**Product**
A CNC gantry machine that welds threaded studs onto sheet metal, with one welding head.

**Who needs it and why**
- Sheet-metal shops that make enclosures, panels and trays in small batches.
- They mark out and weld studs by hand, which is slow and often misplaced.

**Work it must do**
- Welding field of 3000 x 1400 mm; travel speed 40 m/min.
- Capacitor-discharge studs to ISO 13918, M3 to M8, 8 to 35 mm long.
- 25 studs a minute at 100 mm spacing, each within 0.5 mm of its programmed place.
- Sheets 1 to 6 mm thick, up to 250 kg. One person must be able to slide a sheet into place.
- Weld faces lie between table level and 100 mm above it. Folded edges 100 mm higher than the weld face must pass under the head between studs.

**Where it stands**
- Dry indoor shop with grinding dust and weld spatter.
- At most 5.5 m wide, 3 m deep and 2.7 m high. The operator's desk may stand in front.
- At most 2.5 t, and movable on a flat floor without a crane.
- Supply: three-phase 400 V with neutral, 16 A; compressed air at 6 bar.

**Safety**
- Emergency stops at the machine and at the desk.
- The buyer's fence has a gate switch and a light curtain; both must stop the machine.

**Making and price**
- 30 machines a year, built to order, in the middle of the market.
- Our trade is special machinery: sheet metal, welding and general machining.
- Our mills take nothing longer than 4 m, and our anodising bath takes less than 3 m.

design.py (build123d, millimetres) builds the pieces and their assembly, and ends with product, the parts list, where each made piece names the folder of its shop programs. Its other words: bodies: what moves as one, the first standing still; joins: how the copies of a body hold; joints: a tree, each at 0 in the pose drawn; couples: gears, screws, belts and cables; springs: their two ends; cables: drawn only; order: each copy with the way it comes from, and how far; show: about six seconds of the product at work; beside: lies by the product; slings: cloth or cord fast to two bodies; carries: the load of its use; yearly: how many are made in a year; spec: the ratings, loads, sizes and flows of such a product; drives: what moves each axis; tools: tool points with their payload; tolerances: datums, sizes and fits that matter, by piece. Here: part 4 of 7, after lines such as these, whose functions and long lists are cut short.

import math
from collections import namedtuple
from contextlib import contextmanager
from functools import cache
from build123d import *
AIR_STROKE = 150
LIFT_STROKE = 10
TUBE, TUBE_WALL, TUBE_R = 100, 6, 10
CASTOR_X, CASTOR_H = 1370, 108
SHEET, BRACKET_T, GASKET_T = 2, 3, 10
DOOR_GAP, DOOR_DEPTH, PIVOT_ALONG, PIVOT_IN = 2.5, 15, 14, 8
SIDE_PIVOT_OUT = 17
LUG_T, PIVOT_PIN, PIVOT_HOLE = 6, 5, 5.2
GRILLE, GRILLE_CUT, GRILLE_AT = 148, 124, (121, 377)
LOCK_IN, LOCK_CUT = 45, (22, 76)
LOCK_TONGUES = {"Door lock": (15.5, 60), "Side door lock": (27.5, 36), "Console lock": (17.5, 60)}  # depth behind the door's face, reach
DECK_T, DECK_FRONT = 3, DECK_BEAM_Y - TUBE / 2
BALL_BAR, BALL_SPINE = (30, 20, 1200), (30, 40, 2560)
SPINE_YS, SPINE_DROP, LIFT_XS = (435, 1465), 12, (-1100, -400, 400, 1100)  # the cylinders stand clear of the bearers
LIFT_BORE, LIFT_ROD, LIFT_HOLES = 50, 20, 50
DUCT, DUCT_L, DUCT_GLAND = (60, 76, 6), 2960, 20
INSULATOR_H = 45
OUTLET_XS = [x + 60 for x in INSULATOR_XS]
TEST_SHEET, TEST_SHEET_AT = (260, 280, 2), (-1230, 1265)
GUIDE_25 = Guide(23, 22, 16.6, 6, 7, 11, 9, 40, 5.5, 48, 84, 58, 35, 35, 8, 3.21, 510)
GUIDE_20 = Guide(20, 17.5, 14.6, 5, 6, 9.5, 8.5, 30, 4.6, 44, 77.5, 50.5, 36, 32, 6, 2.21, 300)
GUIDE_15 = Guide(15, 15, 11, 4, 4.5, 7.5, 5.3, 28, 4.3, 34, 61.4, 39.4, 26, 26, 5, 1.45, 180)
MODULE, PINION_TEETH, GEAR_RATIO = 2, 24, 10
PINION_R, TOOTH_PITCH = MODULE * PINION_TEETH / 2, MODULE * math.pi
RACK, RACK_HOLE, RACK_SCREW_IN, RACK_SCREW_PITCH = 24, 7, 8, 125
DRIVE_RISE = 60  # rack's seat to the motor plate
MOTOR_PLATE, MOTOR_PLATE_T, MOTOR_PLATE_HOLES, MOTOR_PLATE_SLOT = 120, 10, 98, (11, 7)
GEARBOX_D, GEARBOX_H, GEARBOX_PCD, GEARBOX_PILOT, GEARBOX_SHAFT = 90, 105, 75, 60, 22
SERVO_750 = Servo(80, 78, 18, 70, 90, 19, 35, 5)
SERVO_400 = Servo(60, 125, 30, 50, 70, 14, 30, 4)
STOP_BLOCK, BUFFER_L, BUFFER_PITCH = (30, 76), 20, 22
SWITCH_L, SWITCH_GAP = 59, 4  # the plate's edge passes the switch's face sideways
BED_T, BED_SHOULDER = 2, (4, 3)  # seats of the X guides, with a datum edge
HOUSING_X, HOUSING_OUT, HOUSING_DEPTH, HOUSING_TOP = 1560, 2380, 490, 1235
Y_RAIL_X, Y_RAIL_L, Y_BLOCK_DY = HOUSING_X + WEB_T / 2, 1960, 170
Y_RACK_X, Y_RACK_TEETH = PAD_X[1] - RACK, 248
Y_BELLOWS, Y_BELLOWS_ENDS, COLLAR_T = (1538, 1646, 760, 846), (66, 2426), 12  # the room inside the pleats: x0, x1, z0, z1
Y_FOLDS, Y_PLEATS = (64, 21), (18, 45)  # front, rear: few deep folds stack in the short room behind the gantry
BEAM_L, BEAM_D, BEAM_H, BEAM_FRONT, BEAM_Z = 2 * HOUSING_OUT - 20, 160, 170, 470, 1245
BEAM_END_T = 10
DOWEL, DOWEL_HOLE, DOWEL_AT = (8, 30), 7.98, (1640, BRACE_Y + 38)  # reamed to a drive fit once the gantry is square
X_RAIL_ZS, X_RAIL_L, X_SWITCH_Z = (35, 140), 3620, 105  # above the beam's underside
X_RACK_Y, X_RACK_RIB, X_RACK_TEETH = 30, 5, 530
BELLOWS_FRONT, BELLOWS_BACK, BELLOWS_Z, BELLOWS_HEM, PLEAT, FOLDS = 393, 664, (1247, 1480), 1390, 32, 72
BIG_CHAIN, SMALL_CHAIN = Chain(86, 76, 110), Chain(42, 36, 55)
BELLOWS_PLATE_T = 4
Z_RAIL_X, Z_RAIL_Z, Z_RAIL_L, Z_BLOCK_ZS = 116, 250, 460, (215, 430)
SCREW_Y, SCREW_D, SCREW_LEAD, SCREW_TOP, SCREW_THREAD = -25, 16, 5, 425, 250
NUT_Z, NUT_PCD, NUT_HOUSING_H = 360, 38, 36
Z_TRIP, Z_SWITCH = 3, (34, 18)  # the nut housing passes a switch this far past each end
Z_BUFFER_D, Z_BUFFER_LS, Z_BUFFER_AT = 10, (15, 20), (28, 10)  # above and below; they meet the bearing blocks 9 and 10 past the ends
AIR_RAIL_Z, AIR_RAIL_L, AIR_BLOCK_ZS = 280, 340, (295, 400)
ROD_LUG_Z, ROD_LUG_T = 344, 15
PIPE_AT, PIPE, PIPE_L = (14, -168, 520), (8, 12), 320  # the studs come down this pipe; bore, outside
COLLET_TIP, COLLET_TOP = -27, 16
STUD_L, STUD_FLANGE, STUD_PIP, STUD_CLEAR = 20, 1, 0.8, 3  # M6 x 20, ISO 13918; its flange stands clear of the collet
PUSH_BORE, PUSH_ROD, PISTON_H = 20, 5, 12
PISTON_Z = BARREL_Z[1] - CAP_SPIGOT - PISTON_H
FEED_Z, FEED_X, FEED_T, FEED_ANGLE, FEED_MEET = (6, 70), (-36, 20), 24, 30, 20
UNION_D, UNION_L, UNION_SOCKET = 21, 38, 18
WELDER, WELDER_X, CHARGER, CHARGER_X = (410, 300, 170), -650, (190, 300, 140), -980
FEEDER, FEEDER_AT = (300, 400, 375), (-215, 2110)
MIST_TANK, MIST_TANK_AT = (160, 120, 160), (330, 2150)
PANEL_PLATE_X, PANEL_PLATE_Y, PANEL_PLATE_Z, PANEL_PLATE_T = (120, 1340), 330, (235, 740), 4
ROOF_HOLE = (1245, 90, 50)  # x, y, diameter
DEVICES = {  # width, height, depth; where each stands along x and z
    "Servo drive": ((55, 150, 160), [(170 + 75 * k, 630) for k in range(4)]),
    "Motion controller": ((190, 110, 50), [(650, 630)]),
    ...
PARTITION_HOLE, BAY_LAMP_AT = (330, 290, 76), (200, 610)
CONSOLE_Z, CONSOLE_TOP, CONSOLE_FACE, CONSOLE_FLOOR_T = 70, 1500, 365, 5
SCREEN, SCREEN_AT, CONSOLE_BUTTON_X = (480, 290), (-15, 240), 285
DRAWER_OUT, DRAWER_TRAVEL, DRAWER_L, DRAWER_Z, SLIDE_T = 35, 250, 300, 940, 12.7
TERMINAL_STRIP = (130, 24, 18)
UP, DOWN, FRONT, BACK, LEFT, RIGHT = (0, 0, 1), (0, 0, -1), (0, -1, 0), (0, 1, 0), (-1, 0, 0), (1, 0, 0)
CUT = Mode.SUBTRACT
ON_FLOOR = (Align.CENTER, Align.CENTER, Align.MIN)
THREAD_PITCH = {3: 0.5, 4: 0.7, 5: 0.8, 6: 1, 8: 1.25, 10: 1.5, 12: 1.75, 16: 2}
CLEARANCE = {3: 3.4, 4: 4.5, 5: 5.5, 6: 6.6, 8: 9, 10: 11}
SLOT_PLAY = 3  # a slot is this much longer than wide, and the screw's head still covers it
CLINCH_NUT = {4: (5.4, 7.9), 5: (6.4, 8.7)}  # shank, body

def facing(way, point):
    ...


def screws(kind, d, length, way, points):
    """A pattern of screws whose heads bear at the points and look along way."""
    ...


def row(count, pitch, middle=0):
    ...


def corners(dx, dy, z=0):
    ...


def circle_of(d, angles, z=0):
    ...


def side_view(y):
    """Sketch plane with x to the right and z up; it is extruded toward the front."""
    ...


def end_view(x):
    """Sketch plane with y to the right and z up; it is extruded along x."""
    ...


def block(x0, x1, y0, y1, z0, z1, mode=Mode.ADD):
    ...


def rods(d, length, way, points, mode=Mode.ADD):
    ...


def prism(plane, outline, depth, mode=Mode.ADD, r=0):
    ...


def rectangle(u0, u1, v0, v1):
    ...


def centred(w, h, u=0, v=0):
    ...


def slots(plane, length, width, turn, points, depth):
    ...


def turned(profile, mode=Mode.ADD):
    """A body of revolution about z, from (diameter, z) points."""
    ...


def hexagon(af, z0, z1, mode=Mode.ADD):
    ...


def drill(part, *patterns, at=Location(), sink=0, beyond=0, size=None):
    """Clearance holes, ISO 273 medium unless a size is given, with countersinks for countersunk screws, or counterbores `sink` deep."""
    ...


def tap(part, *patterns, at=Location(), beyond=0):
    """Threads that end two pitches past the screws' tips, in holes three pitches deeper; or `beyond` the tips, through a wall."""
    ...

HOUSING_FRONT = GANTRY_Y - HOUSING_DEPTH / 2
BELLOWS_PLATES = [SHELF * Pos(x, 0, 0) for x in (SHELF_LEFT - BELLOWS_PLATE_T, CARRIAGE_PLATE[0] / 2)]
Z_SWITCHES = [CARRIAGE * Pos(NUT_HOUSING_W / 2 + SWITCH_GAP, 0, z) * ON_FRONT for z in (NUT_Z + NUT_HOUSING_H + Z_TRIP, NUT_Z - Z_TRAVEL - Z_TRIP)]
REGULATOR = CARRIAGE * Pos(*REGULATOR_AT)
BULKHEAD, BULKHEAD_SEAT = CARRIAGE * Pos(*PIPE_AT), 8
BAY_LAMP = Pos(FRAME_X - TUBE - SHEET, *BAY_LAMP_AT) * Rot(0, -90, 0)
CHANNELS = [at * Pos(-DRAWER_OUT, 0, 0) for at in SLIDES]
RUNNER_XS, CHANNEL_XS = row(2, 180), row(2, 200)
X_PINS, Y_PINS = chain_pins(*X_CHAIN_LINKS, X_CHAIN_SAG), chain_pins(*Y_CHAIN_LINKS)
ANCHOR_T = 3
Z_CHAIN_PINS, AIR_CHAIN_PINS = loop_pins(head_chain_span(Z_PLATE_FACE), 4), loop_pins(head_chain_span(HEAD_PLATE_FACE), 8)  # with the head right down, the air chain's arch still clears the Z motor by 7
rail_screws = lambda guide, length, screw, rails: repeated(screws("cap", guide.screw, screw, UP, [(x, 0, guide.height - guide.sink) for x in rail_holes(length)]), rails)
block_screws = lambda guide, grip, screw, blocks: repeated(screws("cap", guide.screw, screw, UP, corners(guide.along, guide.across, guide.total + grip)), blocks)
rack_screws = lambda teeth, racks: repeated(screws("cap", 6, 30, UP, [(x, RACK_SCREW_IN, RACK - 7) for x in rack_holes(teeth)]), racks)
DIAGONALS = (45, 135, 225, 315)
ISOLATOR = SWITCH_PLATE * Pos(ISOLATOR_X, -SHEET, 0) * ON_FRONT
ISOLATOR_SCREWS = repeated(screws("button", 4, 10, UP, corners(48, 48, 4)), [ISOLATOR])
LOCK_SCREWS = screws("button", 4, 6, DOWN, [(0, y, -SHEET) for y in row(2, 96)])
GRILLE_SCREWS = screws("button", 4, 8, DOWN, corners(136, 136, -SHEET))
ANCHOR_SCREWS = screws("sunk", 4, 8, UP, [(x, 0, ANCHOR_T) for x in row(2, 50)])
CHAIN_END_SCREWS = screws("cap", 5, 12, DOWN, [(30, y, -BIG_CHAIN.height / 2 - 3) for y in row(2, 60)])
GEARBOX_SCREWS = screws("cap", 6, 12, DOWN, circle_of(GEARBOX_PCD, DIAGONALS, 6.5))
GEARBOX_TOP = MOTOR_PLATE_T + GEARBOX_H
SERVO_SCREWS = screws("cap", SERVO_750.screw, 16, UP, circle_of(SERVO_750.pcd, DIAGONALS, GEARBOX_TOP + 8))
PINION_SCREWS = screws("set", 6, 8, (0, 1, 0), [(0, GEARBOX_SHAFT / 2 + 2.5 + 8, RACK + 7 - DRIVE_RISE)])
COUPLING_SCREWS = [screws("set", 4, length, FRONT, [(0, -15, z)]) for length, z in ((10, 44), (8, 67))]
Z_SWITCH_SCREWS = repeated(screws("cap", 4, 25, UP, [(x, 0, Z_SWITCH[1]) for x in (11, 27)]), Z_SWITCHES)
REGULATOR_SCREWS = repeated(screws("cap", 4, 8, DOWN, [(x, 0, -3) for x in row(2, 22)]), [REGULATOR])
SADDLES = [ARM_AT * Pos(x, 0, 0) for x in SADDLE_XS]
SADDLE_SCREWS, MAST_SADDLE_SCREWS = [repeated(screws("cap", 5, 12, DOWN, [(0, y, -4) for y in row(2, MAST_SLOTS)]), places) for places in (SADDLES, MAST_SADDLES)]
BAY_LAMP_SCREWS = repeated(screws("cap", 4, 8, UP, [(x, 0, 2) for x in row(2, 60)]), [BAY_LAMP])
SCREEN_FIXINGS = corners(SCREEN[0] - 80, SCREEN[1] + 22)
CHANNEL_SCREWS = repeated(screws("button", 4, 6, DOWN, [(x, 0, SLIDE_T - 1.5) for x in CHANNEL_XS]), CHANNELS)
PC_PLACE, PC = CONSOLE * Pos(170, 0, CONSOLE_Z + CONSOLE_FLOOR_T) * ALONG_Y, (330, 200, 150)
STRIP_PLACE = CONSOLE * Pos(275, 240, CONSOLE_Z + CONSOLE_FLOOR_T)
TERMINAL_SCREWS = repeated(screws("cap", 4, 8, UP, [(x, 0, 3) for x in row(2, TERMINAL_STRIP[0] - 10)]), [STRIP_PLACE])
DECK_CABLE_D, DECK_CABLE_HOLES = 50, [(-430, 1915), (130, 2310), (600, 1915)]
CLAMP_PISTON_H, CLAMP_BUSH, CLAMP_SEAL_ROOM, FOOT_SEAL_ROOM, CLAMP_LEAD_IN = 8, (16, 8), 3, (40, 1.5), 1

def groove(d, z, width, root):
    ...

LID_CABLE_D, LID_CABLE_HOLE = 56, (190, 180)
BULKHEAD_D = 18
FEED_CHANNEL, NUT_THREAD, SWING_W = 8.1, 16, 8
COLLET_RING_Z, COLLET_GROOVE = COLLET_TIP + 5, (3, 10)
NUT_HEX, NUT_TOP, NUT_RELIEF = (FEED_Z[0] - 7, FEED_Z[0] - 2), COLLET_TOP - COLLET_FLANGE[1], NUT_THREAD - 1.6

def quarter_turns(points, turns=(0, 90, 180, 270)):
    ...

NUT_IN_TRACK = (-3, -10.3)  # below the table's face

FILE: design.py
@cache
def make_clinch_nut(d):
    shank, body = CLINCH_NUT[d]
    with BuildPart() as nut:
        turned([(d, -0.9), (shank, -0.9), (shank, 0), (body, 0), (body, 2), (d, 2)])
    return nut.part


@cache
def make_weld_stud(d, length):
    with BuildPart() as pin:
        turned([(0, 0), (d + 1.5, 0), (d + 1.5, STUD_FLANGE), (d, STUD_FLANGE), (d, length - 0.5), (d - 1, length), (0, length)])
    return pin.part


@cache
def make_air_fitting():
    with BuildPart() as fitting:
        hexagon(12, 0, 4)
        turned([(0, -4), (5, -4), (5, 0), (11.8, 0), (11.8, 16.5), (10, 16.5), (10, 19), (0, 19)])
        turned([(0, -4), (2.5, -4), (2.5, 2), (6, 2), (6, 19), (0, 19)], CUT)
    return fitting.part


@cache
def make_hose_union():
    bore, d = PIPE
    half = [(bore, UNION_SOCKET), (d, UNION_SOCKET), (d, 0), (UNION_D - 3, 0), (UNION_D - 3, 3), (UNION_D, 3), (UNION_D, 15), (UNION_D - 4, 17)]
    with BuildPart() as union:
        turned(half + [(size, UNION_L - z) for size, z in half[::-1]])
    return union.part


BULKHEAD_FOOT = -32


@cache
def make_bulkhead_union():
    bore, d = PIPE
    with BuildPart() as union:
        hexagon(24, 0, BULKHEAD_SEAT)
        hexagon(22, BULKHEAD_SEAT + 4, BULKHEAD_SEAT + UNION_SOCKET)
        turned([(0, BULKHEAD_FOOT), (16, BULKHEAD_FOOT), (16, -12), (BULKHEAD_D, -12), (BULKHEAD_D, BULKHEAD_SEAT + 4), (0, BULKHEAD_SEAT + 4)])
        turned([(0, BULKHEAD_FOOT), (d, BULKHEAD_FOOT), (d, BULKHEAD_FOOT + UNION_SOCKET), (bore, BULKHEAD_FOOT + UNION_SOCKET), (bore, BULKHEAD_SEAT), (d, BULKHEAD_SEAT), (d, 30), (0, 30)], CUT)
    return union.part


@cache
def make_ring_sensor():
    with BuildPart() as sensor:
        rods(24, 14, UP, [(0, 0, 0)])
        block(7, 21, -7, 7, -28, 14)
        rods(PIPE[1], 14, UP, [(0, 0, 0)], CUT)
    return sensor.part


# ---------------------------------------------------------------- guides and drives
def rail_section(guide, play=0):
    side, waist, h = guide.width / 2 + play, guide.waist / 2 + play, guide.height
    half = [(side, 0), (side, 0.45 * h), (waist, 0.58 * h), (waist, 0.68 * h), (side, 0.8 * h), (side, h + play)]
    return half + [(-y, z) for y, z in half[::-1]]


@cache
def make_rail(guide, length):
    with BuildPart() as rail:
        prism(end_view(-length / 2), rail_section(guide), length)
        drill(rail, rail_screws(guide, length, 25, [Location()]), sink=guide.sink, size=guide.hole)
    return rail.part


@cache
def make_guide_block(guide):
    with BuildPart() as runner:
        block(-guide.steel / 2, guide.steel / 2, -guide.block / 2, guide.block / 2, guide.gap, guide.total)
        block(-guide.length / 2, guide.length / 2, 0.5 - guide.block / 2, guide.block / 2 - 0.5, guide.gap, guide.total - 1)  # ball returns and wipers
        prism(end_view(-guide.length / 2), rail_section(guide, 0.15), guide.length, CUT)
        rods(guide.screw, guide.depth, DOWN, corners(guide.along, guide.across, guide.total), CUT)
    return runner.part


PRESSURE_SLOPE, BACKLASH = math.tan(math.radians(20)), 0.15


@cache
def make_rack(teeth):
    half, pitch_line = teeth * TOOTH_PITCH / 2, RACK - MODULE
    flank = [(TOOTH_PITCH / 4 - rise * PRESSURE_SLOPE, pitch_line + rise) for rise in (-1.25 * MODULE, MODULE)]
    tooth = [(-dx, y) for dx, y in flank] + flank[::-1]
    with BuildPart() as rack:
        prism(Plane.XY, [(half, flank[0][1]), (half, 0), (-half, 0), (-half, flank[0][1])] + [(x + dx, y) for x in row(teeth, TOOTH_PITCH) for dx, y in tooth], RACK)
        drill(rack, rack_screws(teeth, [Location()]), sink=7, size=RACK_HOLE)
    return rack.part


def cast_bed(outline, length, pattern, hole):
    """Levelling resin, cast on the beam under a lapped master bar: flat and straight to 0.02, with a datum edge."""
    with BuildPart() as bed:
        prism(end_view(-length / 2), outline, length)
        drill(bed, pattern, size=hole)
    return bed.part

@cache
def make_rail_bed():
    edge, (width, height) = -GUIDE_20.width / 2, BED_SHOULDER
    outline = [(edge - width, -BED_T), (width - edge, -BED_T), (width - edge, 0), (edge, 0), (edge, height), (edge - width, height)]
    return cast_bed(outline, X_RAIL_L, rail_screws(GUIDE_20, X_RAIL_L, 20, [Location()]), GUIDE_20.hole)


@cache
def make_rack_bed():
    width, height = BED_SHOULDER
    return cast_bed([(-width, -BED_T), (RACK, -BED_T), (RACK, 0), (0, 0), (0, height), (-width, height)], X_RACK_TEETH * TOOTH_PITCH, rack_screws(X_RACK_TEETH, [Location()]), RACK_HOLE)


PINION_Z, HUB_D, KEY_W = (2 - DRIVE_RISE, RACK - DRIVE_RISE, RACK + 14 - DRIVE_RISE), 40, 6  # foot, top of the teeth, top of the hub


def shaft_key(z0, z1, mode=Mode.ADD):
    block(-KEY_W / 2, KEY_W / 2, 0, GEARBOX_SHAFT / 2 + 2.5, z0, z1, mode)


@cache
def make_pinion():
    base, (foot, face, top) = PINION_R * math.cos(math.atan(PRESSURE_SLOPE)), PINION_Z
    involute = lambda r: math.tan(math.acos(min(base / r, 1))) - math.acos(min(base / r, 1))
    half = lambda r: math.degrees((TOOTH_PITCH / 2 - BACKLASH) / 2 / PINION_R + involute(PINION_R) - involute(r))
    radii = (PINION_R - 1.25 * MODULE, base, PINION_R - 0.3 * MODULE, PINION_R + 0.35 * MODULE, PINION_R + MODULE)
    tooth = [(r, -half(r)) for r in radii] + [(r, half(r)) for r in radii[::-1]]
    with BuildPart() as pinion:
        prism(Plane.XY.offset(foot), [circle_of(2 * r, [a + 360 * k / PINION_TEETH])[0][:2] for k in range(PINION_TEETH) for r, a in tooth], face - foot)
        rods(HUB_D, top - face, UP, [(0, 0, face)])
        rods(GEARBOX_SHAFT, top - foot, UP, [(0, 0, foot)], CUT)
        shaft_key(foot, top, CUT)
        rods(6, HUB_D / 2, BACK, [(0, 0, PINION_SCREWS.places[0].position.Z)], CUT)
    return pinion.part


CARRIER_Z, CARRIER_D, SUN_HUB_D = (40, 70), 70, 36


@cache
def make_gearbox_housing():
    (z0, z1), side = CARRIER_Z, SERVO_750.side
    with BuildPart() as housing:
        turned([(0, 2), (GEARBOX_PILOT, 2), (GEARBOX_PILOT, MOTOR_PLATE_T), (GEARBOX_D, MOTOR_PLATE_T), (GEARBOX_D, z1 + 8), (side - 2, z1 + 12), (side - 2, GEARBOX_TOP), (0, GEARBOX_TOP)])
        prism(Plane.XY.offset(GEARBOX_TOP - 20), centred(side, side), 20, r=8)
        turned([(0, 2), (GEARBOX_SHAFT + 0.1, 2), (GEARBOX_SHAFT + 0.1, z0 - 0.1), (CARRIER_D + 0.2, z0 - 0.1), (CARRIER_D + 0.2, z1 + 0.1), (SUN_HUB_D + 9, z1 + 0.1), (SUN_HUB_D + 9, z1 + 4.3), (SUN_HUB_D + 0.2, z1 + 4.3),
                (SUN_HUB_D + 0.2, GEARBOX_TOP - 3), (SERVO_750.pilot, GEARBOX_TOP - 3), (SERVO_750.pilot, GEARBOX_TOP), (0, GEARBOX_TOP)], CUT)
        tap(housing, GEARBOX_SCREWS, SERVO_SCREWS, beyond=2)
    return housing.part


@cache
def make_gearbox_output():
    (z0, z1), end = CARRIER_Z, PINION_Z[0] + 2
    with BuildPart() as shaft:
        turned([(0, end), (GEARBOX_SHAFT - 2, end), (GEARBOX_SHAFT, end + 1), (GEARBOX_SHAFT, z0), (CARRIER_D, z0), (CARRIER_D, z1), (0, z1)])
        shaft_key(end + 2, PINION_Z[2])
    return shaft.part


@cache
def make_gearbox_input():
    foot, floor, top = CARRIER_Z[1] + 0.2, GEARBOX_TOP - SERVO_750.reach - 1, GEARBOX_TOP - 5
    with BuildPart() as hub:
        turned([(0, foot), (SUN_HUB_D + 8, foot), (SUN_HUB_D + 8, foot + 4), (SUN_HUB_D, foot + 4), (SUN_HUB_D, top), (SERVO_750.shaft, top), (SERVO_750.shaft, floor), (0, floor)])
        block(-KEY_W / 2, KEY_W / 2, 0, SERVO_750.shaft / 2 + 2.6, floor, top, CUT)
    return hub.part


def servo_section(servo, cut):
    half = servo.side / 2
    return quarter_turns([(half, half - cut), (half - cut, half)])


@cache
def make_servo_housing(servo):
    rotor, bore = servo.side / 2 + 0.4, servo.shaft + 0.1
    with BuildPart() as housing:
        prism(Plane.XY, centred(servo.side, servo.side), 8, r=6)
        prism(Plane.XY.offset(8), servo_section(servo, 0.3 * servo.side + 2), servo.length - 8)
        rods(servo.pilot, 3, DOWN, [(0, 0, 0)])
        block(-10, 10, servo.side / 2, servo.side / 2 + 12, servo.length - 30, servo.length - 6)  # power socket
        turned([(0, -3), (bore, -3), (bore, 11.9), (rotor, 11.9), (rotor, servo.length - 9.9), (10.1, servo.length - 9.9), (10.1, servo.length), (0, servo.length)], CUT)
        rods(CLEARANCE[servo.screw], 8, UP, circle_of(servo.pcd, DIAGONALS), CUT)
    return housing.part


@cache
def make_servo_rotor(servo):
    rotor, top = servo.side / 2, servo.length - 10
    with BuildPart() as shaft:
        turned([(0, -servo.reach), (servo.shaft - 1, -servo.reach), (servo.shaft, 0.5 - servo.reach), (servo.shaft, 12), (rotor, 12), (rotor, top), (10, top), (10, servo.length - 1), (0, servo.length - 1)])
        if servo is SERVO_750:
            block(-KEY_W / 2, KEY_W / 2, 0, servo.shaft / 2 + 2.5, 2 - servo.reach, -7)
    return shaft.part


@cache
def make_servo_encoder(servo):
    with BuildPart() as cap:
        prism(Plane.XY.offset(servo.length), servo_section(servo, 0.3 * servo.side + 2), servo.cap)
        fillet(cap.edges().group_by(Axis.Z)[-1], 3)
        block(-8, 8, servo.side / 2 - 4, servo.side / 2 + 12, servo.length + 2, servo.length + 14)  # encoder socket
    return cap.part


JOURNAL, JOURNAL_L, LOCK_THREAD_L, SCREW_END, DRIVE_END_L, FLOAT_END_L, BEARING_W = 12, 36, 14, 10, 15, 11, 8
COUPLING_Z = (JOURNAL_L + 2, JOURNAL_L + 37)


@cache
def make_ball_screw():
    foot, top = -SCREW_THREAD - FLOAT_END_L, JOURNAL_L + DRIVE_END_L
    with BuildPart() as screw:
        turned([(0, foot), (SCREW_END, foot), *groove(SCREW_END, -SCREW_THREAD - BEARING_W - 0.55, 1.1, 9.6), (SCREW_END, -SCREW_THREAD), (SCREW_D - 1.6, -SCREW_THREAD), (SCREW_D, 0.8 - SCREW_THREAD),
                (SCREW_D, 0), (JOURNAL, 0), (JOURNAL, JOURNAL_L), (SCREW_END, JOURNAL_L), (SCREW_END, top), (0, top)])
    return screw.part


@cache
def make_ball_nut():
    with BuildPart() as nut:
        turned([(SCREW_D + 0.4, -10), (48, -10), (48, 0), (28, 0), (28, 39), (26, 40), (SCREW_D + 0.4, 40)])
        block(-24, 24, -20, 20, -10, 40, Mode.INTERSECT)
        rods(5.5, 10, DOWN, circle_of(NUT_PCD, (0, 180, *DIAGONALS)), CUT)
    return nut.part


@cache
def make_coupling():
    (z0, z1), middle = COUPLING_Z, sum(COUPLING_Z) / 2
    with BuildPart() as coupling:
        turned([(SCREW_END, z0), (30, z0), *[p for z in row(4, 3, middle) for p in groove(30, z, 1.5, 25)], (30, z1), (SERVO_400.shaft, z1), (SERVO_400.shaft, middle), (SCREW_END, middle)])
        tap(coupling, *COUPLING_SCREWS, beyond=2)
    return coupling.part


CYLINDER_CAP, CYLINDER_PISTON, NOSE_THREAD, ROD_OUT = 17, 14, 22, 50
CYLINDER_L = 2 * CYLINDER_CAP + CYLINDER_PISTON + AIR_STROKE
CYLINDER_PORT_ZS = (CYLINDER_CAP / 2, CYLINDER_L - CYLINDER_CAP / 2)
CHECK_PORT, CHECK_VALVE = (0, -22, CYLINDER_PORT_ZS[0]), (16, 30)


@cache
def make_air_cylinder():
    top = CYLINDER_L - CYLINDER_CAP
    with BuildPart() as barrel:
        turned([(10.1, -NOSE_THREAD), (NOSE_THREAD, -NOSE_THREAD), (NOSE_THREAD, 0), (30, 0), (30, CYLINDER_CAP), (26.5, CYLINDER_CAP), (26.5, top), (30, top), (30, CYLINDER_L), (0, CYLINDER_L),
                (0, top), (25, top), (25, CYLINDER_CAP), (10.1, CYLINDER_CAP)])
        rods(13, 22, FRONT, [(0, -12, CYLINDER_PORT_ZS[1])])  # throttle
        rods(14, 10, BACK, [CHECK_PORT])
        rods(10, 7, BACK, [CHECK_PORT], CUT)
    return barrel.part


@cache
def make_air_cylinder_rod():
    top = CYLINDER_L - CYLINDER_CAP
    with BuildPart() as rod:
        turned([(0, -ROD_OUT), (10, -ROD_OUT), (10, top - CYLINDER_PISTON), (24.9, top - CYLINDER_PISTON), (24.9, top), (0, top)])
    return rod.part


@cache
def make_check_valve():
    d, length = CHECK_VALVE
    with BuildPart() as valve:
        hexagon(14, 0, 5)
        turned([(0, -6), (10, -6), (10, 5), (d, 5), (d, length - 1), (d - 2, length), (0, length)])
    return valve.part


LIFT_BODY, LIFT_PISTON_Z, LIFT_ROD_TOP = (64, 40), (8, 18), TUBE - SPINE_DROP - BALL_SPINE[1]


@cache
def make_lift_cylinder():
    (side, height), (z0, z1) = LIFT_BODY, LIFT_PISTON_Z
    with BuildPart() as barrel:
        prism(Plane.XY, centred(side, side), height, r=4)
        rods(LIFT_BORE, z1 - z0 + LIFT_STROKE, UP, [(0, 0, z0)], CUT)
        rods(LIFT_ROD + 0.1, height, UP, [(0, 0, z0)], CUT)
        rods(8, 14, UP, corners(LIFT_HOLES, LIFT_HOLES), CUT)
        rods(12, 16, RIGHT, [(side / 2, 0, z) for z in (8, height - 8)])  # air ports
    return barrel.part


@cache
def make_lift_rod():
    z0, z1 = LIFT_PISTON_Z
    with BuildPart() as rod:
        turned([(0, z0), (LIFT_BORE - 0.1, z0), (LIFT_BORE - 0.1, z1), (LIFT_ROD, z1), (LIFT_ROD, LIFT_ROD_TOP), (10, LIFT_ROD_TOP), (10, LIFT_ROD_TOP - 18), (0, LIFT_ROD_TOP - 18)])
    return rod.part


@cache
def make_ball_unit():
    with BuildPart() as unit:
        turned([(0, -12), (8, -12), (8, 0), (24, 0), (24, 33), (18, 36), (0, 36)])
        with Locations((0, 0, 32.5)):
            Sphere(7.5)
    return unit.part


@cache
def make_buffer(d, length, thread, reach):
    with BuildPart() as buffer:
        turned([(0, -reach), (thread, -reach), (thread, 0), (d, 0), (d, length - 0.1 * d), (0.8 * d, length), (0, length)])
    return buffer.part


@cache
def make_limit_switch():
    with BuildPart() as switch:
        turned([(0, -SWITCH_L), (7, -SWITCH_L), (9, 8 - SWITCH_L), (12, 8 - SWITCH_L), (12, 0), (0, 0)])
    return switch.part


@cache
def make_z_switch():
    length, side = Z_SWITCH
    with BuildPart() as switch:
        prism(Plane.XY, centred(length, side, length / 2), side, r=1)
        drill(switch, Z_SWITCH_SCREWS, at=Z_SWITCHES[0])
    return switch.part


# ---------------------------------------------------------------- bellows and chains
FABRIC = 2  # measured across the pleats


def bellows(plane, section, pleat, length, folds, open_first_fold=False):
    """Pleats from a flat frame at the moving end to a cuff at the fixed end."""
    cuff = BEAM_END_T if length > 0 else -BEAM_END_T
    inner, step = section(pleat - FABRIC, FABRIC), (length - cuff) / (2 * folds - 1)
    outlines = [(0, section(0, FABRIC if open_first_fold else pleat))] + [(k * step, inner if k % 2 else section(0, FABRIC)) for k in range(1, 2 * folds)] + [(length, inner)]
    with BuildPart() as cover:
        loft([Face(Wire.make_polygon([plane.from_local_coords((u, v, w)) for u, v in outline])) for w, outline in outlines], ruled=True)
        if open_first_fold:
            prism(plane, section(0, pleat), math.copysign(FABRIC, length))
    return cover.part


def beam_bellows_section(inset, wall):
    front, back, top = BELLOWS_FRONT + inset, BELLOWS_BACK - inset, BELLOWS_Z[1] - inset
    return [(front, BELLOWS_Z[0]), (front, top), (back, top), (back, BELLOWS_HEM), (back - wall, BELLOWS_HEM), (back - wall, top - wall), (front + wall, top - wall), (front + wall, BELLOWS_Z[0])]


BELLOWS_XS = {-1: BELLOWS_PLATES[0].position.X, 1: BELLOWS_PLATES[1].position.X + BELLOWS_PLATE_T}


@cache
def make_beam_bellows(side):
    return bellows(Plane.YZ, beam_bellows_section, PLEAT, side * (BEAM_L / 2 + BEAM_END_T) - BELLOWS_XS[side], FOLDS)


@cache
def make_rail_bellows(side, end):
    x0, x1, z0, z1 = Y_BELLOWS
    x1, z1 = x1 + Y_PLEATS[end], z1 + Y_PLEATS[end]
    outline = lambda inset, wall: [(x0, z1 - inset), (x1 - inset, z1 - inset), (x1 - inset, z0), (x1 - inset - wall, z0), (x1 - inset - wall, z1 - inset - wall), (x0, z1 - inset - wall)]
    length = (HOUSING_FRONT - Y_BELLOWS_ENDS[0] + 5, HOUSING_FRONT + HOUSING_DEPTH - Y_BELLOWS_ENDS[1] - 5)[end]
    return bellows(Plane.XZ, lambda inset, wall: [(side * x, z) for x, z in outline(inset, wall)], Y_PLEATS[end], length, Y_FOLDS[end], open_first_fold=end == 1)


def chain_links(size, pins):
    """Outer and inner side plates in turn, and a pair of cross bars in each link."""
    wall, links = size.height / 9, list(zip(pins, pins[1:]))
    middles = [Pos((a + b) / 2) * Rot(0, 0, math.degrees(math.atan2(b.Y - a.Y, b.X - a.X))) for a, b in links]
    for k, inset in enumerate((wall / 4, 0)):
        with BuildSketch() as plates:
            for (a, b), middle in list(zip(links, middles))[k::2]:
                with Locations(middle):
                    SlotCenterToCenter((b - a).length, size.height - inset)
        for y in (size.width / 2 - inset, wall + inset - size.width / 2):
            extrude(side_view(y) * plates.sketch, amount=wall, dir=FRONT)
    with BuildSketch() as bars:
        with Locations(*[middle * Pos(0, v) for middle in middles for v in row(2, size.height - 1.2 * wall)]):
            Rectangle(size.pitch / 4, 0.6 * wall)
    extrude(side_view((size.width - wall) / 2) * bars.sketch, amount=size.width - wall, dir=FRONT)


PIVOT_CAP = (22, 3)
pivot_caps = lambda pins: [facing(way, (p.X, way[1] * (BIG_CHAIN.width / 2 - PIVOT_CAP[1]), p.Y)) for way in (FRONT, BACK) for p in pins[1:-1]]


def big_chain(pins):
    foot, half = -BIG_CHAIN.height / 2, BIG_CHAIN.width / 2 - 3
    with BuildPart() as chain:
        chain_links(BIG_CHAIN, pins)
        block(8, 45, -half, half, foot, foot + 12)
        with Locations(*pivot_caps(pins)):
            Cylinder(PIVOT_CAP[0] / 2, PIVOT_CAP[1], align=ON_FLOOR, mode=CUT)
        tap(chain, CHAIN_END_SCREWS, beyond=5)
    return chain.part


@cache
def make_x_chain():
    return big_chain(X_PINS)


@cache
def make_y_chain():
    return big_chain(Y_PINS)


@cache
def make_pivot_cap():
    d, height = PIVOT_CAP
    with BuildPart() as cap:
        turned([(0, 0), (d, 0), (d, height - 0.6), (d - 1.2, height), (0, height)])
    return cap.part


def head_chain(pins):
    face, half = SMALL_CHAIN.height / 2, SMALL_CHAIN.width / 2 - 1.5
    with BuildPart() as chain:
        chain_links(SMALL_CHAIN, pins)
        block(face - 4, face, -half, half, -face - 24, 6)
        rods(CLEARANCE[4], 4, LEFT, [(face, y, -face - 14) for y in row(2, 24)], CUT)
    return chain.part


@cache
def make_z_chain():
    return head_chain(Z_CHAIN_PINS)


@cache
def make_air_chain():
    return head_chain(AIR_CHAIN_PINS)


@cache
def make_chain_anchor(size):
    half, length = size.width / 2 + 0.5, size.height / 2
    holes = ANCHOR_SCREWS if size is BIG_CHAIN else screws("sunk", 4, 8, UP, [(0, y, ANCHOR_T) for y in row(2, 24)])
    with BuildPart() as anchor:
        block(-length, length, -half - ANCHOR_T, half + ANCHOR_T, 0, 0.8 * size.height)
        block(-length, length, -half, half, ANCHOR_T, size.height, CUT)
        drill(anchor, holes)
    return anchor.part


# ---------------------------------------------------------------- fittings
Castor = namedtuple("Castor", "plate holes screw height wheel tread trail")
BASE_CASTOR, CONSOLE_CASTOR = Castor((100, 80, 4), (80, 60), 8, CASTOR_H, 75, 48, 28), Castor((60, 60, 3), (46, 46), 5, CONSOLE_Z, 50, 20, 18)


@cache
def make_castor_fork(castor):
    thickness, half, axle = castor.plate[2], castor.tread / 2 + 1, castor.wheel / 2 - castor.height
    crown, race = castor.wheel - castor.height + 4, 0.35 * castor.plate[1]
    with BuildPart() as fork:
        prism(Plane.XY, centred(*castor.plate[:2]), -thickness, r=6)
        rods(2 * race, -crown - 2, DOWN, [(0, 0, 0)])
        prism(side_view(half + 3), [(-race, crown + 4), (race, crown + 4), (castor.trail + 9, axle), (castor.trail, axle - 9), (castor.trail - 10, axle - 3)], 2 * half + 6)
        block(-race, 2 * castor.wheel, -half, half, -castor.height, crown, CUT)
        rods(8, 2 * half + 12, FRONT, [(castor.trail, half + 6, axle)])
        rods(CLEARANCE[castor.screw], thickness, DOWN, corners(*castor.holes), CUT)
    return fork.part


castor_axle = lambda castor: facing(BACK, (castor.trail, -castor.tread / 2, castor.wheel / 2 - castor.height))


@cache
def make_castor_wheel(castor):
    with BuildPart() as wheel:
        turned([(8.1, 0), (castor.wheel - 6, 0), (castor.wheel, 3), (castor.wheel, castor.tread - 3), (castor.wheel - 6, castor.tread), (8.1, castor.tread)])
    return wheel.part


@cache
def make_test_sheet():
    with BuildPart() as sheet:
        prism(Plane.XY, centred(*TEST_SHEET[:2]), TEST_SHEET[2], r=3)
    return sheet.part


@cache
def make_lock(depth, reach):
    width, height = LOCK_CUT
    with BuildPart() as lock:
        prism(Plane.XY, centred(width + 6, 115), 7, r=6)
        prism(Plane.XY.offset(7), centred(16, 78, 0, -8), 6, r=5)  # swing handle
        rods(19, 8, UP, [(0, 30, 7)])
        prism(Plane.XY, centred(width - 0.4, height - 0.4), -15, r=2.5)
        rods(9, depth, DOWN, [(0, 26, 0)])
        prism(Plane.XY.offset(-depth), rectangle(-9, 9, 26 - reach, 35), -3, r=4)
        tap(lock, LOCK_SCREWS, beyond=1.5)
    return lock.part


@cache
def make_shoot_bolt():
    with BuildPart() as bolt:
        block(-8, 8, 0, 27, 45, 105)
        rods(6, 105, UP, [(0, 21, 22)])
    return bolt.part


@cache
def make_filter_fan():
    with BuildPart() as fan:
        prism(Plane.XY, centred(GRILLE, GRILLE), 9, r=4)
        prism(Plane.XY, centred(GRILLE_CUT - 0.4, GRILLE_CUT - 0.4), -45, r=3)
        for y in row(10, 12):
            prism(end_view(-62), [(y - 5, 9), (y + 3, 9), (y + 6, 2), (y + 2, 2)], 124, CUT)  # louvres
        turned([(44, -45), (114, -45), (114, -10), (44, -10)], CUT)
        tap(fan, GRILLE_SCREWS, beyond=1.5)
    return fan.part


DOOR_BUMPER = (16, SIDE_PIVOT_OUT + PIVOT_IN - DOOR_DEPTH)


@cache
def make_door_bumper():
    d, height = DOOR_BUMPER
    with BuildPart() as bumper:
        turned([(0, 0), (d, 0), (0.84 * d, -height), (0, -height)])
    return bumper.part


@cache
def make_insulator():
    with BuildPart() as post:
        turned([(0, -8), (6, -8), (6, 0), (26, 0), (30, 8), (30, INSULATOR_H - 8), (26, INSULATOR_H), (6, INSULATOR_H), (6, INSULATOR_H - 10), (0, INSULATOR_H - 10)])
    return post.part


SADDLE_EYE_Z = -19


@cache
def make_cable_saddle():
    with BuildPart() as saddle:
        prism(Plane.XY, centred(40, 56), -4, r=4)
        rods(31, 24, RIGHT, [(-12, 0, SADDLE_EYE_Z)])
        rods(20, 24, RIGHT, [(-12, 0, SADDLE_EYE_Z)], CUT)
        drill(saddle, SADDLE_SCREWS, at=SADDLES[0])
    return saddle.part


SPRAY_VALVE_H, SPRAY_AIR_PORT = 40, (15, 0, 22)


@cache
def make_mist_nozzle():
    with BuildPart() as nozzle:
        hexagon(13, 0, 6)
        turned([(0, -48), (2.5, -48), (5, -40), (5, -12), (8, -12), (8, 6), (16, 6), (16, SPRAY_VALVE_H), (0, SPRAY_VALVE_H)])
        rods(9, 8, LEFT, [SPRAY_AIR_PORT])
        rods(0.5, 48, DOWN, [(0, 0, 0)], CUT)
    return nozzle.part


@cache
def make_cable_eye():
    with BuildPart() as eye:
        prism(Plane.XY, centred(15, 34, 0, 9), -2, r=5)
        rods(11, 20, BACK, [(0, 18, 3.5)])
        rods(CLEARANCE[6], 2, DOWN, [(0, 0, 0)], CUT)
    return eye.part


GAUGE_PORT = (0, -20, 24)


@cache
def make_regulator():
    with BuildPart() as regulator:
        prism(Plane.XY, centred(40, 40), 45, r=3)
        turned([(0, 45), (28, 45), (28, 72), (24, 76), (0, 76)])
        rods(10, 8, BACK, [GAUGE_PORT], CUT)
        tap(regulator, REGULATOR_SCREWS, at=REGULATOR, beyond=2)
    return regulator.part


@cache
def make_gauge():
    with BuildPart() as gauge:
        turned([(0, -6), (10, -6), (10, 0), (14, 0), (14, 5), (40, 5), (40, 22), (36, 22), (36, 20), (0, 20)])
    return gauge.part


# ---------------------------------------------------------------- electrics
def button(head):
    with BuildPart() as operator:
        turned([(0, -13), (22, -13), (22, 0), (29.5, 0), (29.5, 10), (27, 11), *head])
    return operator.part


@cache
def make_stop_button():
    return button([(18, 11), (18, 20), (40, 20), (40, 30), (34, 36), (22, 39), (0, 39)])


@cache
def make_push_button():
    return button([(23, 11), (22, 13), (0, 13)])


@cache
def make_contact_block():
    with BuildPart() as contacts:
        turned([(22, -SHEET), (29, -SHEET), (29, -19), (0, -19), (0, -13), (22, -13)])
        block(-10, 10, -19, 19, -47, -19)
        rods(5.5, 3, UP, corners(10, 28, -47), CUT)  # terminals
    return contacts.part


@cache
def make_isolator():
    with BuildPart() as switch:
        prism(Plane.XY, centred(64, 64), 4, r=4)
        rods(44, 60, DOWN, [(0, 0, 0)])
        drill(switch, ISOLATOR_SCREWS, at=ISOLATOR)
    return switch.part


@cache
def make_isolator_knob():
    with BuildPart() as knob:
        turned([(0, 4), (56, 4), (56, 15), (52, 18), (0, 18)])
        prism(Plane.XY.offset(18), centred(12, 52), 16, r=5)
    return knob.part


def cabinet(size):
    """A closed case with a mounting flange in front and behind."""
    width, depth, height = size
    prism(Plane.XY, centred(width, depth), height, r=5)
    prism(Plane.XY, centred(width - 20, depth + 36), 3, r=4)
    rods(CLEARANCE[5], 3, UP, corners(width - 50, depth + 20), CUT)


@cache
def make_welder():
    face = -WELDER[1] / 2
    with BuildPart() as welder:
        cabinet(WELDER)
        prism(side_view(face + 2), centred(110, 50, -100, 115), 2, CUT, r=3)  # display
        rods(24, 14, FRONT, [(x, face, 115) for x in (10, 60)])
        rods(32, 16, FRONT, [(x, face, 50) for x in (-60, 60, 130)])  # weld, earth and control sockets
    return welder.part


@cache
def make_charger():
    with BuildPart() as charger:
        cabinet(CHARGER)
        slots(side_view(4 - CHARGER[1] / 2), 30, 6, 90, [(x, z) for x in row(10, 14) for z in row(3, 38, CHARGER[2] / 2)], 4)
    return charger.part


BOWL_H = 110


@cache
def make_stud_feeder():
    width, depth, height = FEEDER
    rim = height - BOWL_H
    with BuildPart() as feeder:
        cabinet((width, depth, rim))
        turned([(0, rim), (200, rim), (270, rim + 30), (270, height), (264, height), (264, rim + 50), (236, rim + 50), (236, rim + 32), (0, rim + 40)])  # vibrating bowl
        rods(30, 14, FRONT, [(x, -depth / 2, rim - 60) for x in (-60, 20)])
        rods(14, 30, UP, [(width / 2 - 25, depth / 2 - 25, rim)])  # the studs leave here
    return feeder.part


@cache
def make_mist_tank():
    with BuildPart() as tank:
        cabinet(MIST_TANK)
        rods(44, 16, UP, [(35, 0, MIST_TANK[2])])  # filler cap
    return tank.part


@cache
def make_computer():
    with BuildPart() as computer:
        cabinet(PC)
        slots(side_view(3 - PC[1] / 2), 90, 5, 90, [(x, PC[2] / 2) for x in row(12, 12)], 3)
    return computer.part


@cache
def make_device(name):
    width, height, depth = DEVICES[name][0]
    poles = max(2, int(width // 18))
    with BuildPart() as device:
        prism(Plane.XY, centred(width, height), depth - 12, r=2)
        prism(Plane.XY.offset(depth - 12), centred(width, height - 44), 12, r=2)
        prism(Plane.XY, centred(24, height + 26), 2, r=3)
        rods(CLEARANCE[4], 2, UP, [(0, y, 0) for y in row(2, height + 14)], CUT)
        rods(7, 5, DOWN, [(x, y, depth - 12) for x in row(poles, 18) for y in row(2, height - 22)], CUT)  # terminals
        if name == "Breaker row":
            with Locations(*[(x, 0, depth) for x in row(poles, 18)]):
                Box(10, 12, 8, align=ON_FLOOR)
    return device.part


@cache
def make_wire_duct(length):
    with BuildPart() as duct:
        block(-length / 2, length / 2, -20, 20, 0, 50)
        block(-length / 2, length / 2, -18, 18, 2, 48, CUT)
        with Locations(*[(x, 0, 2) for x in row(2, length - 16)]):
            Box(16, 40, 48, align=ON_FLOOR, mode=CUT)
        with Locations(*[(x, 0, 10) for x in row(length // 40 - 1, 40)]):
            Box(14, 40, 34, align=ON_FLOOR, mode=CUT)
        slots(Plane.XY, CLEARANCE[4] + SLOT_PLAY, CLEARANCE[4], 0, [(x, 0) for x in row(2, length - 16)], 2)
    return duct.part


@cache
def make_bay_lamp():
    with BuildPart() as lamp:
        prism(Plane.XY, centred(74, 24), 2, r=4)
        prism(Plane.XY, centred(46, 24), 20, r=4)
        drill(lamp, BAY_LAMP_SCREWS, at=BAY_LAMP)
    return lamp.part


@cache
def make_terminal_strip():
    length, width, height = TERMINAL_STRIP
    with BuildPart() as strip:
        prism(Plane.XY, centred(length, width), 3, r=3)
        prism(Plane.XY, centred(length - 22, width), height, r=1)
        rods(5, 5, DOWN, [(x, y, height) for x in row(12, 8) for y in row(2, 12)], CUT)  # terminals
        drill(strip, TERMINAL_SCREWS, at=STRIP_PLACE)
    return strip.part


# ---------------------------------------------------------------- console
@cache
def make_monitor():
    width, height = SCREEN
    with BuildPart() as monitor:
        prism(Plane.XY, centred(width + 16, height + 34), -4, r=4)
        prism(Plane.XY.offset(-36), centred(width - 1, height - 1), 37.5, r=2)
        rods(CLEARANCE[4], 4, DOWN, SCREEN_FIXINGS, CUT)
        rods(6, 1.5, DOWN, SCREEN_FIXINGS, CUT)
    return monitor.part


@cache
def make_keyboard():
    with BuildPart() as keyboard:
        prism(Plane.XY, centred(140, 440), 14, r=6)
        with Locations(*[(x, y, 14) for x in row(5, 24) for y in row(18, 23)]):
            Box(19, 19, 5, align=ON_FLOOR)
    return keyboard.part


@cache
def make_mouse():
    with BuildPart() as mouse:
        with BuildSketch() as sole:
            Ellipse(56, 31)
        with BuildSketch(Plane.XY.offset(20)) as waist:
            Ellipse(48, 28)
        with BuildSketch(Plane.XY.offset(34)) as back:
            Ellipse(20, 12)
        loft([sole.sketch, waist.sketch, back.sketch])
    return mouse.part


@cache
def make_slide_channel():
    half = DRAWER_L / 2
    with BuildPart() as channel:
        block(-half, half, -17.5, 17.5, 2, SLIDE_T)
        block(-half, half, -16, 16, 0, SLIDE_T - 1.5, CUT)
        block(half - 4, half, -16, 16, 6.5, SLIDE_T)
        drill(channel, CHANNEL_SCREWS, at=CHANNELS[0])
    return channel.part


@cache
def make_slide_runner():
    half = DRAWER_L / 2
    catch = half - 4 - DRAWER_TRAVEL
    with BuildPart() as runner:
        block(-half, half, -15.9, 15.9, 0, 6)
        block(catch - 4, catch, -15.9, 15.9, 0, SLIDE_T - 2)
        block(catch - 4, catch, -5, 5, 6, SLIDE_T, CUT)
        rods(4, 6, UP, [(x, 0, 0) for x in RUNNER_XS], CUT)
        rods(9, 6, UP, [(x - DRAWER_OUT, 0, 0) for x in CHANNEL_XS], CUT)  # the channel's screws are driven through these
    return runner.part


@cache
def make_pedal():
    with BuildPart() as pedal:
        prism(Plane.XY, rectangle(-100, 100, -52, 52), 8, r=8)
        prism(side_view(44), [(-90, 8), (-20, 8), (-20, 20), (92, 30), (92, 44), (-20, 44), (-20, 58), (-90, 58)], 88)  # switch case and treadle
        prism(side_view(50), [(-90, 58), (-60, 98), (-10, 116), (90, 122), (90, 104), (-5, 100), (-40, 58)], 100)  # guard
    return pedal.part


@cache
def make_handwheel_case():
    with BuildPart() as case:
        prism(Plane.XY, centred(76, 160), -40, r=12)
        rods(16, 14, UP, [(x, 56, 0) for x in row(2, 36)])  # axis and step selectors
    return case.part


@cache
def make_handwheel_dial():
    with BuildPart() as dial:
        turned([(0, 0), (60, 0), (60, 8), (46, 12), (46, 24), (0, 24)])
        rods(9, 14, UP, [(15, 0, 24)])
    return dial.part


@cache
def make_handwheel_stop():
    with BuildPart() as stop:
        turned([(0, 0), (16, 0), (16, 12), (30, 12), (30, 20), (20, 25), (0, 25)])
    return stop.part

# ================================================================ list of pieces
STEEL, STEEL_SHEET, STAINLESS, EXTRUSION, ALUMINIUM, PHENOLIC = "mild steel S235", "steel DC01", "stainless steel 304", "aluminium 6063-T6", "aluminium 6061-T6", "phenolic laminate"
WHITE, GREY, DARK, YELLOW, BLACK, SILVER = "#f1f1ee paint", "#747579 paint", "#55565a paint", "#e8b818 paint", "#1c1c1e paint", "aluminium"
MADE = {
    (STEEL, WHITE): "Side sill, Side rail, Cross tube, Rear sill, Rear rail, Deck beam, Table beam, Post, Centre post, Tube cap, Bearer, Strip bearer, Right bearer, Left bearer, Front bar, "
                    "Rail pad, Castor plate, Foot plate, Foot gusset, Cylinder hanger, Plate post, Tray arm, Bellows collar, Inner lug, Outer lug",
    (STEEL_SHEET, WHITE): "Right front panel, Left front panel, Floor, Partition, Left skin, Right skin, Rear panel, Deck, Plain door, Lock and fan door, Fan door, Lock door, Short side door, Tall side door, Door rail, "
                          "Door post, Stile angle, Bay wall, Bay roof",
    (STEEL_SHEET, DARK): "Band, End plate, Button plate, Switch plate, X chain tray, Y chain tray, X chain bracket, Y chain bracket, Welder stand, Drive skirt, Regulator bracket, Mouse shelf",
    (STEEL, DARK): "Rear duct, Upright foot, Upright web, Upright brace, Head frame, Inner beam seat, Outer beam seat, Motor plate, X stop block, Y stop block, Switch bracket, Arm stop",
    (STEEL_SHEET, GREY): "Housing sheet, Housing chain sheet, Housing wrap, Housing lid, Right cover wing, Left cover wing, Cover hood, Console side, Console desk, Console front, Console back, Console floor, "
                         "Console door, Console door stop, Drawer tray, Drawer front, Drawer end",
    (STEEL, GREY): "Console lug, Slide bar, Wrap bar",
    (STEEL, "zinc steel"): "Ball bar",
    ("galvanised steel DX51D", "zinc steel"): "Mounting plate",
    (STAINLESS, "stainless steel"): "Rating plate, Clamp foot, Clamp piston, Round stop, Gun shaft, Push rod, Nozzle bracket, Pipe bracket, Stud pipe, Tube loop",
    ("alloy steel 42CrMo4", "blackened steel"): "Swivel pin",
    ("aluminium 5052-H32", "#1f4fc0 paint"): "Name plate",
    ("aluminium 5052-H32", SILVER): "Left bellows plate, Right bellows plate, Beam end, Arm cap",
    (EXTRUSION, SILVER): "Dovetail track, Front edge, Side trim, Lift spine, Beam, Mast, Mast arm",
    (ALUMINIUM, SILVER): "Carriage plate, Motor shelf, Shelf gusset, Z spacer, Z plate, Fixed bearing block, Floating bearing block, Bearing cap, Nut housing, Z motor plate, Cylinder bracket, Rod lug, "
                         "Head plate, Mast plate, Swivel block, Swivel spacer, Gun cylinder",
    (ALUMINIUM, YELLOW): "Clamp body, Gun housing",
    (ALUMINIUM, BLACK): "Gun body, Head bracket",
    (PHENOLIC, "#dd9468 plastic"): "Table strip, Ball strip, Head insulator, Insulator backing",
    ("copper", "copper"): "Clamp jaw, Current lug, Feed block",
    ("copper", "#5470b4 paint"): "Earth bar",
    ("brass C360", "brass"): "Gun cap, Loading piston, Feed tube, Union nut",
    ("phosphor bronze", "bronze"): "Guide bush, Collet",
    ("spring steel", "bright steel"): "Gun spring",
    ("foam", "black rubber"): "Door gasket",
    ("FR4", "green plastic"): "Valve board",
}
PIECES = {name: {"folder": name.lower().replace(" ", "_"), "material": material, "finish": finish} for (material, finish), names in MADE.items() for name in names.split(", ")}


def threads(male, d, way, length, points, pitch=None):
    return [{"male": male, "d": d, "pitch": pitch or THREAD_PITCH[d], "from": list(p), "to": list(Vector(p) + Vector(way) * length)} for p in points]


def stud(d, z0, z1, pitch=None):
    return threads(True, d, UP, z1 - z0, [(0, 0, z0)], pitch)


def socket(d, z0, z1, pitch=None):
    return threads(False, d, UP, z1 - z0, [(0, 0, z0)], pitch)


def buy(name, sold_as, material=None, finish=None, grams=None, tapped=None):
    entry = {"bought": sold_as, "material": material, "finish": finish, "grams": grams, "threads": tapped}
    PIECES[name] = {key: value for key, value in entry.items() if value}

buy("Test sheet", "sheet of aluminium, {} x {} x {}".format(*TEST_SHEET), "aluminium 5052-H32", SILVER)
PIECES["Test sheet"]["prop"] = True
PIECES["Rod lug"]["threads"] = socket(10, 0, ROD_LUG_T, 1.25)
PIECES["Rear duct"]["threads"] = threads(False, DUCT_GLAND, BACK, DUCT[2], [(x, -DUCT[0] / 2, 12) for x in OUTLET_XS], 1.5)
PIECES["Rear duct"]["threads"] += threads(False, DUCT_GLAND, FRONT, DUCT[2], [(DECK_CABLE_HOLES[2][0], DUCT[0] / 2, 0)], 1.5)
PIECES["Feed block"]["threads"] = socket(NUT_THREAD, FEED_Z[0], COLLET_TOP - 1.5, 1)
PIECES["Push rod"]["threads"] = stud(PUSH_ROD, PISTON_Z - 2, PISTON_Z + PISTON_H - 1)
PIECES["Loading piston"]["threads"] = socket(PUSH_ROD, PISTON_Z, PISTON_Z + PISTON_H)  # sealed and locked with thread sealant
PIECES["Union nut"]["threads"] = stud(NUT_THREAD, FEED_Z[0], NUT_TOP, 1)

BLACK_PLASTIC, GREY_PLASTIC = "black plastic", "light grey plastic"
for axis, guide, length, rating in (("Y", GUIDE_25, Y_RAIL_L, 26.5), ("X", GUIDE_20, X_RAIL_L, 17.8), ("Z", GUIDE_15, Z_RAIL_L, 11.4), ("Air slide", GUIDE_15, AIR_RAIL_L, 11.4)):
    sold_as = f"profile rail and carriage {5 * guide.screw - 5}, standard, {length} long, {rating} kN"
    buy(f"{axis} rail", sold_as, "bearing steel", "ground steel", round(guide.kg_m * length))
    buy(f"{axis} block", sold_as, "bearing steel", "ground steel", guide.grams, threads(False, guide.screw, DOWN, guide.depth, corners(guide.along, guide.across, guide.total)))
for axis, teeth in (("Y", Y_RACK_TEETH), ("X", X_RACK_TEETH)):
    buy(f"{axis} rack", f"hardened spur rack module 2, 24 x 24, {teeth} teeth, drilled", "steel C45", "bright steel", round(4.05 * teeth * TOOTH_PITCH))
for name, grams in (("Rail bed", 400), ("Rack bed", 360)):
    buy(name, f"steel-filled epoxy levelling resin, {grams} g", "epoxy resin", "dark grey plastic", grams)
buy("Dowel", "dowel pin ISO 8734, {} x {}".format(*DOWEL), "bearing steel", "ground steel", 12)
buy("Pinion", "hardened spur pinion module 2, 24 teeth, bore 22 with keyway", "steel C45", "blackened steel", 340, threads(False, 6, BACK, HUB_D / 2 - 13.5, [(0, 13.5, PINION_SCREWS.places[0].position.Z)]))
GEARBOX = "planetary gearbox 90, ratio 10, 60 N m, keyed shaft 22"
buy("Gearbox housing", GEARBOX, ALUMINIUM, "#b9ab88 paint", 2300,
    threads(False, 6, UP, 10, circle_of(GEARBOX_PCD, DIAGONALS, MOTOR_PLATE_T)) + threads(False, SERVO_750.screw, DOWN, 10, circle_of(SERVO_750.pcd, DIAGONALS, GEARBOX_TOP)))
buy("Gearbox output", GEARBOX, "steel C45", "bright steel", 900)
buy("Gearbox input", GEARBOX, "steel C45", "bright steel", 200)
for name, sold_as, grams in (("Axis servo", "AC servo motor 80, 230 V 750 W, 2.4 N m, 3000 rpm, absolute encoder", 2000), ("Z servo", "AC servo motor 60, 230 V 400 W, 1.3 N m, 3000 rpm, 24 V brake, absolute encoder", 1400)):
    buy(name, sold_as, ALUMINIUM, SILVER, grams)
    buy(f"{name} rotor", sold_as, "steel C45", "bright steel", round(0.3 * grams))
    buy(f"{name} encoder", sold_as, "PA6", BLACK_PLASTIC, 120)
BALL_SCREW = f"ball screw and nut 16 x 5, thread {SCREW_THREAD} long, 13.5 kN"
buy("Ball screw", BALL_SCREW, "bearing steel", "bright steel", 410, stud(JOURNAL, JOURNAL_L - LOCK_THREAD_L, JOURNAL_L, 1))
buy("Ball nut", BALL_SCREW, "bearing steel", "grey steel", 220)
buy("Coupling", "beam coupling 30 x 35 with set screws, bores 10 and 14, 4 N m", ALUMINIUM, SILVER, 45,
    [thread for pattern in COUPLING_SCREWS for thread in threads(False, 4, BACK, pattern.length, [tuple(pattern.places[0].position)])])
for name, sold_as in (("Thrust bearing", "angular contact ball bearing 7001, 12 x 28 x 8"), ("Floating bearing", "BEARING 6000"), ("Swivel bearing", "BEARING 6004")):
    buy(f"{name} inner", sold_as, "bearing steel", "bright steel")
    buy(f"{name} outer", sold_as, "bearing steel", "bright steel")
buy("Bearing spacer", "spacer sleeve 12 x 17 x 6", "steel C45", "blackened steel", 5)
buy("Bearing lock nut", "self-locking bearing nut M12 x 1", "steel C45", "blackened steel", 8, socket(JOURNAL, 0, 6, 1))
buy("Circlip", "external circlip DIN 471, 10 x 1", "spring steel", "blackened steel", 0.4)
AIR_CYLINDER = f"round air cylinder 25 x {AIR_STROKE}, end cushions, magnetic piston, 295 N at 6 bar"
LIFT_CYLINDER = f"compact air cylinder {LIFT_BORE} x {LIFT_STROKE}, 1178 N at 6 bar"
buy("Air cylinder", AIR_CYLINDER, STAINLESS, "stainless steel", 330, stud(NOSE_THREAD, -NOSE_THREAD, 0, 1.5) + threads(False, 10, BACK, 7, [CHECK_PORT], 1))
buy("Check valve", "pilot-operated check valve with throttle, M10 x 1, 6 mm tube", "brass C360", "nickel", 35, stud(10, -6, 0, 1))
buy("Air cylinder rod", AIR_CYLINDER, STAINLESS, "chrome", 150, stud(10, -ROD_OUT, NOSE_THREAD - ROD_OUT, 1.25))
buy("Cylinder nut", "mounting nut M22 x 1.5", STEEL, "zinc steel", 30, socket(NOSE_THREAD, 0, 8, 1.5))
buy("Rod lock nut", "ISO4035 M10x1.25")
buy("Lift cylinder", LIFT_CYLINDER, EXTRUSION, SILVER, 330, threads(False, 8, UP, 14, corners(LIFT_HOLES, LIFT_HOLES)))
buy("Lift rod", LIFT_CYLINDER, STAINLESS, "chrome", 130, socket(10, LIFT_ROD_TOP - 18, LIFT_ROD_TOP))
buy("Lift spacer", f"spacer sleeve 8.4 x 18 x {SPINE_DROP}", ALUMINIUM, SILVER, 7)
buy("Ball unit", "ball transfer unit 15, M8 stud, 50 kg", STEEL, "blackened steel", 110, stud(8, -12, 0))
BUFFERS = {"Buffer": (20, BUFFER_L, 6, 18), "Upper Z buffer": (Z_BUFFER_D, Z_BUFFER_LS[0], 4, 10), "Lower Z buffer": (Z_BUFFER_D, Z_BUFFER_LS[1], 4, 10)}
for name, (d, length, thread, reach) in BUFFERS.items():
    buy(name, f"rubber buffer {d} x {length}, stud M{thread} x {reach}", "rubber", "black rubber", round(0.0018 * d * d * length), stud(thread, -reach, 0))
buy("Limit switch", "inductive limit switch M12 x 1, 24 V, NC, 6 mm on any metal", "brass C360", "nickel", 30, stud(12, 8 - SWITCH_L, 0, 1))
buy("Z switch", "inductive limit switch, block 18 x 18, 24 V, NC, 6 mm on any metal", "ABS", "#e8c21c plastic", 25)
buy("Switch nut", "ISO4035 M12x1")
for side in ("Left", "Right"):
    buy(f"{side} beam bellows", f"pleated way cover, U section {BELLOWS_BACK - BELLOWS_FRONT} x {BELLOWS_Z[1] - BELLOWS_Z[0]}, {FOLDS} folds, {side.lower()}", "fabric", "#141416 plastic", 3000)
RAIL_BELLOWS = {"Right front bellows": (1, 0), "Right rear bellows": (1, 1), "Left front bellows": (-1, 0), "Left rear bellows": (-1, 1)}
for name, (side, end) in RAIL_BELLOWS.items():
    legs = f"{Y_BELLOWS[1] - Y_BELLOWS[0] + Y_PLEATS[end]} x {Y_BELLOWS[3] - Y_BELLOWS[2] + Y_PLEATS[end]}"
    buy(name, f"pleated way cover, L section {legs}, {Y_FOLDS[end]} folds {Y_PLEATS[end]} deep, {name[:-8].lower()}", "fabric", "#141416 plastic", 500)
for axis, pins in (("X", X_PINS), ("Y", Y_PINS)):
    sold_as = f"drag chain 76 x 110, pitch 86, {len(pins) - 1} links, with end brackets"
    buy(f"{axis} chain", sold_as, "PA6-GF30", "#2a2a2c plastic", 190 * len(pins), threads(False, 5, UP, 12, [(30, y, -BIG_CHAIN.height / 2) for y in row(2, 60)]))
    buy(f"{axis} chain cap", sold_as, "PA6", "#e8c21c plastic", 1)
    buy(f"{axis} chain anchor", sold_as, "PA6-GF30", BLACK_PLASTIC, 80)
for axis, pins in (("Z", Z_CHAIN_PINS), ("Air", AIR_CHAIN_PINS)):
    sold_as = f"drag chain 36 x 55, pitch 42, {len(pins) - 1} links, with end brackets"
    buy(f"{axis} chain", sold_as, "PA6-GF30", "#1c1c1e plastic", 22 * len(pins))
    buy(f"{axis} chain anchor", sold_as, "PA6-GF30", BLACK_PLASTIC, 15)
for name, sold_as, grams in (("Base castor", "swivel castor with brake, top plate 100 x 80, 75 x 48 nylon, 800 kg", 1100), ("Console castor", "swivel castor with brake, 70 high on a 60 plate, nylon wheel 50, 50 kg", 170)):
    buy(name, sold_as, STEEL, "zinc steel", grams)
    buy(f"{name} wheel", sold_as, "PA6", "dark grey plastic", grams // 6)
buy("Pivot pin", f"grooved pin ISO 8740, {PIVOT_PIN} x {2 * LUG_T}", STEEL, "zinc steel", 2)
for name, (depth, reach) in LOCK_TONGUES.items():
    buy(name, f"swing-handle cabinet lock 28 x 115, tongue {reach} long, {depth} deep", "zinc", "chrome", 190, threads(False, 4, UP, 5.5, [(0, y, 0) for y in row(2, 96)]))
buy("Shoot bolt", "weld-on spring bolt 6, stroke 20", STEEL, WHITE, 70)
buy("Filter fan", "filter fan 148 x 148, 24 V 8 W, with brass inserts", "ABS", "#dcdde0 plastic", 620, threads(False, 4, UP, 7.5, corners(136, 136)))
buy("Door bumper", "FOOT {}x{}".format(*DOOR_BUMPER))
buy("Main gland", "cable gland M32 x 1.5", "PA6", BLACK_PLASTIC, 34, stud(32, -10, 0, 1.5))
buy("Gland nut", "gland lock nut M32 x 1.5", "PA6", BLACK_PLASTIC, 5, socket(32, 0, 7, 1.5))
buy("Duct gland", f"cable gland M{DUCT_GLAND} x 1.5", "PA6", GREY_PLASTIC, 11, stud(DUCT_GLAND, -10, 0, 1.5))
GROMMETS = {"Partition grommet": (PARTITION_HOLE[2], SHEET), "Deck grommet": (DECK_CABLE_D, DECK_T), "Lid grommet": (LID_CABLE_D, SHEET), "Roof grommet": (ROOF_HOLE[2], SHEET)}
for name, (d, wall) in GROMMETS.items():
    buy(name, f"rubber grommet for a {d} hole in {wall} sheet", "rubber", "black rubber", d // 4)
for name, wall in (("Slot edging", PANEL_PLATE_T), ("Wall edging", SHEET)):
    buy(name, f"rubber edging for {wall} sheet", "rubber", "black rubber", 30)
WELD_STUDS = {"Earth stud": (6, 12), "Monitor stud": (4, 10)}
for name, (d, length) in WELD_STUDS.items():
    buy(name, f"weld stud ISO 13918, M{d} x {length}", STEEL, "copper", round(0.0062 * d * d * length, 1), stud(d, STUD_FLANGE, length))
buy("Earth eye", "crimp ring terminal 4 mm2, M6", "copper", "tin", 0.7)
buy("Earth nut", "ISO4032 M6")
buy("Monitor nut", "ISO4032 M4")
buy("Current lug nut", "ISO7040 M6")
buy("Insulator", "busbar insulator 30 x 45, M6", "bakelite", "#c0202a plastic", 55, stud(6, -8, 0) + socket(6, INSULATOR_H - 10, INSULATOR_H))
buy("Track nut", "dovetail slot nut 15, M6", STEEL, "zinc steel", 11, socket(6, *NUT_IN_TRACK[::-1]))
buy("Slot nut", "T-slot nut 8, M5", STEEL, "zinc steel", 12, socket(5, 1, 9))
O_RINGS = {"Clamp piston seal": (21.5, 2), "Clamp rod seal": (11.6, 2.4), "Clamp foot seal": (FOOT_SEAL_ROOM[0] - 4, 2), "Gun seal": (16.5, 2), "Push rod seal": (PUSH_ROD, 1.5), "Collet ring": (COLLET_GROOVE[1], 3)}
for name, size in O_RINGS.items():
    buy(name, "ORING {}x{}".format(*size), "rubber NBR")
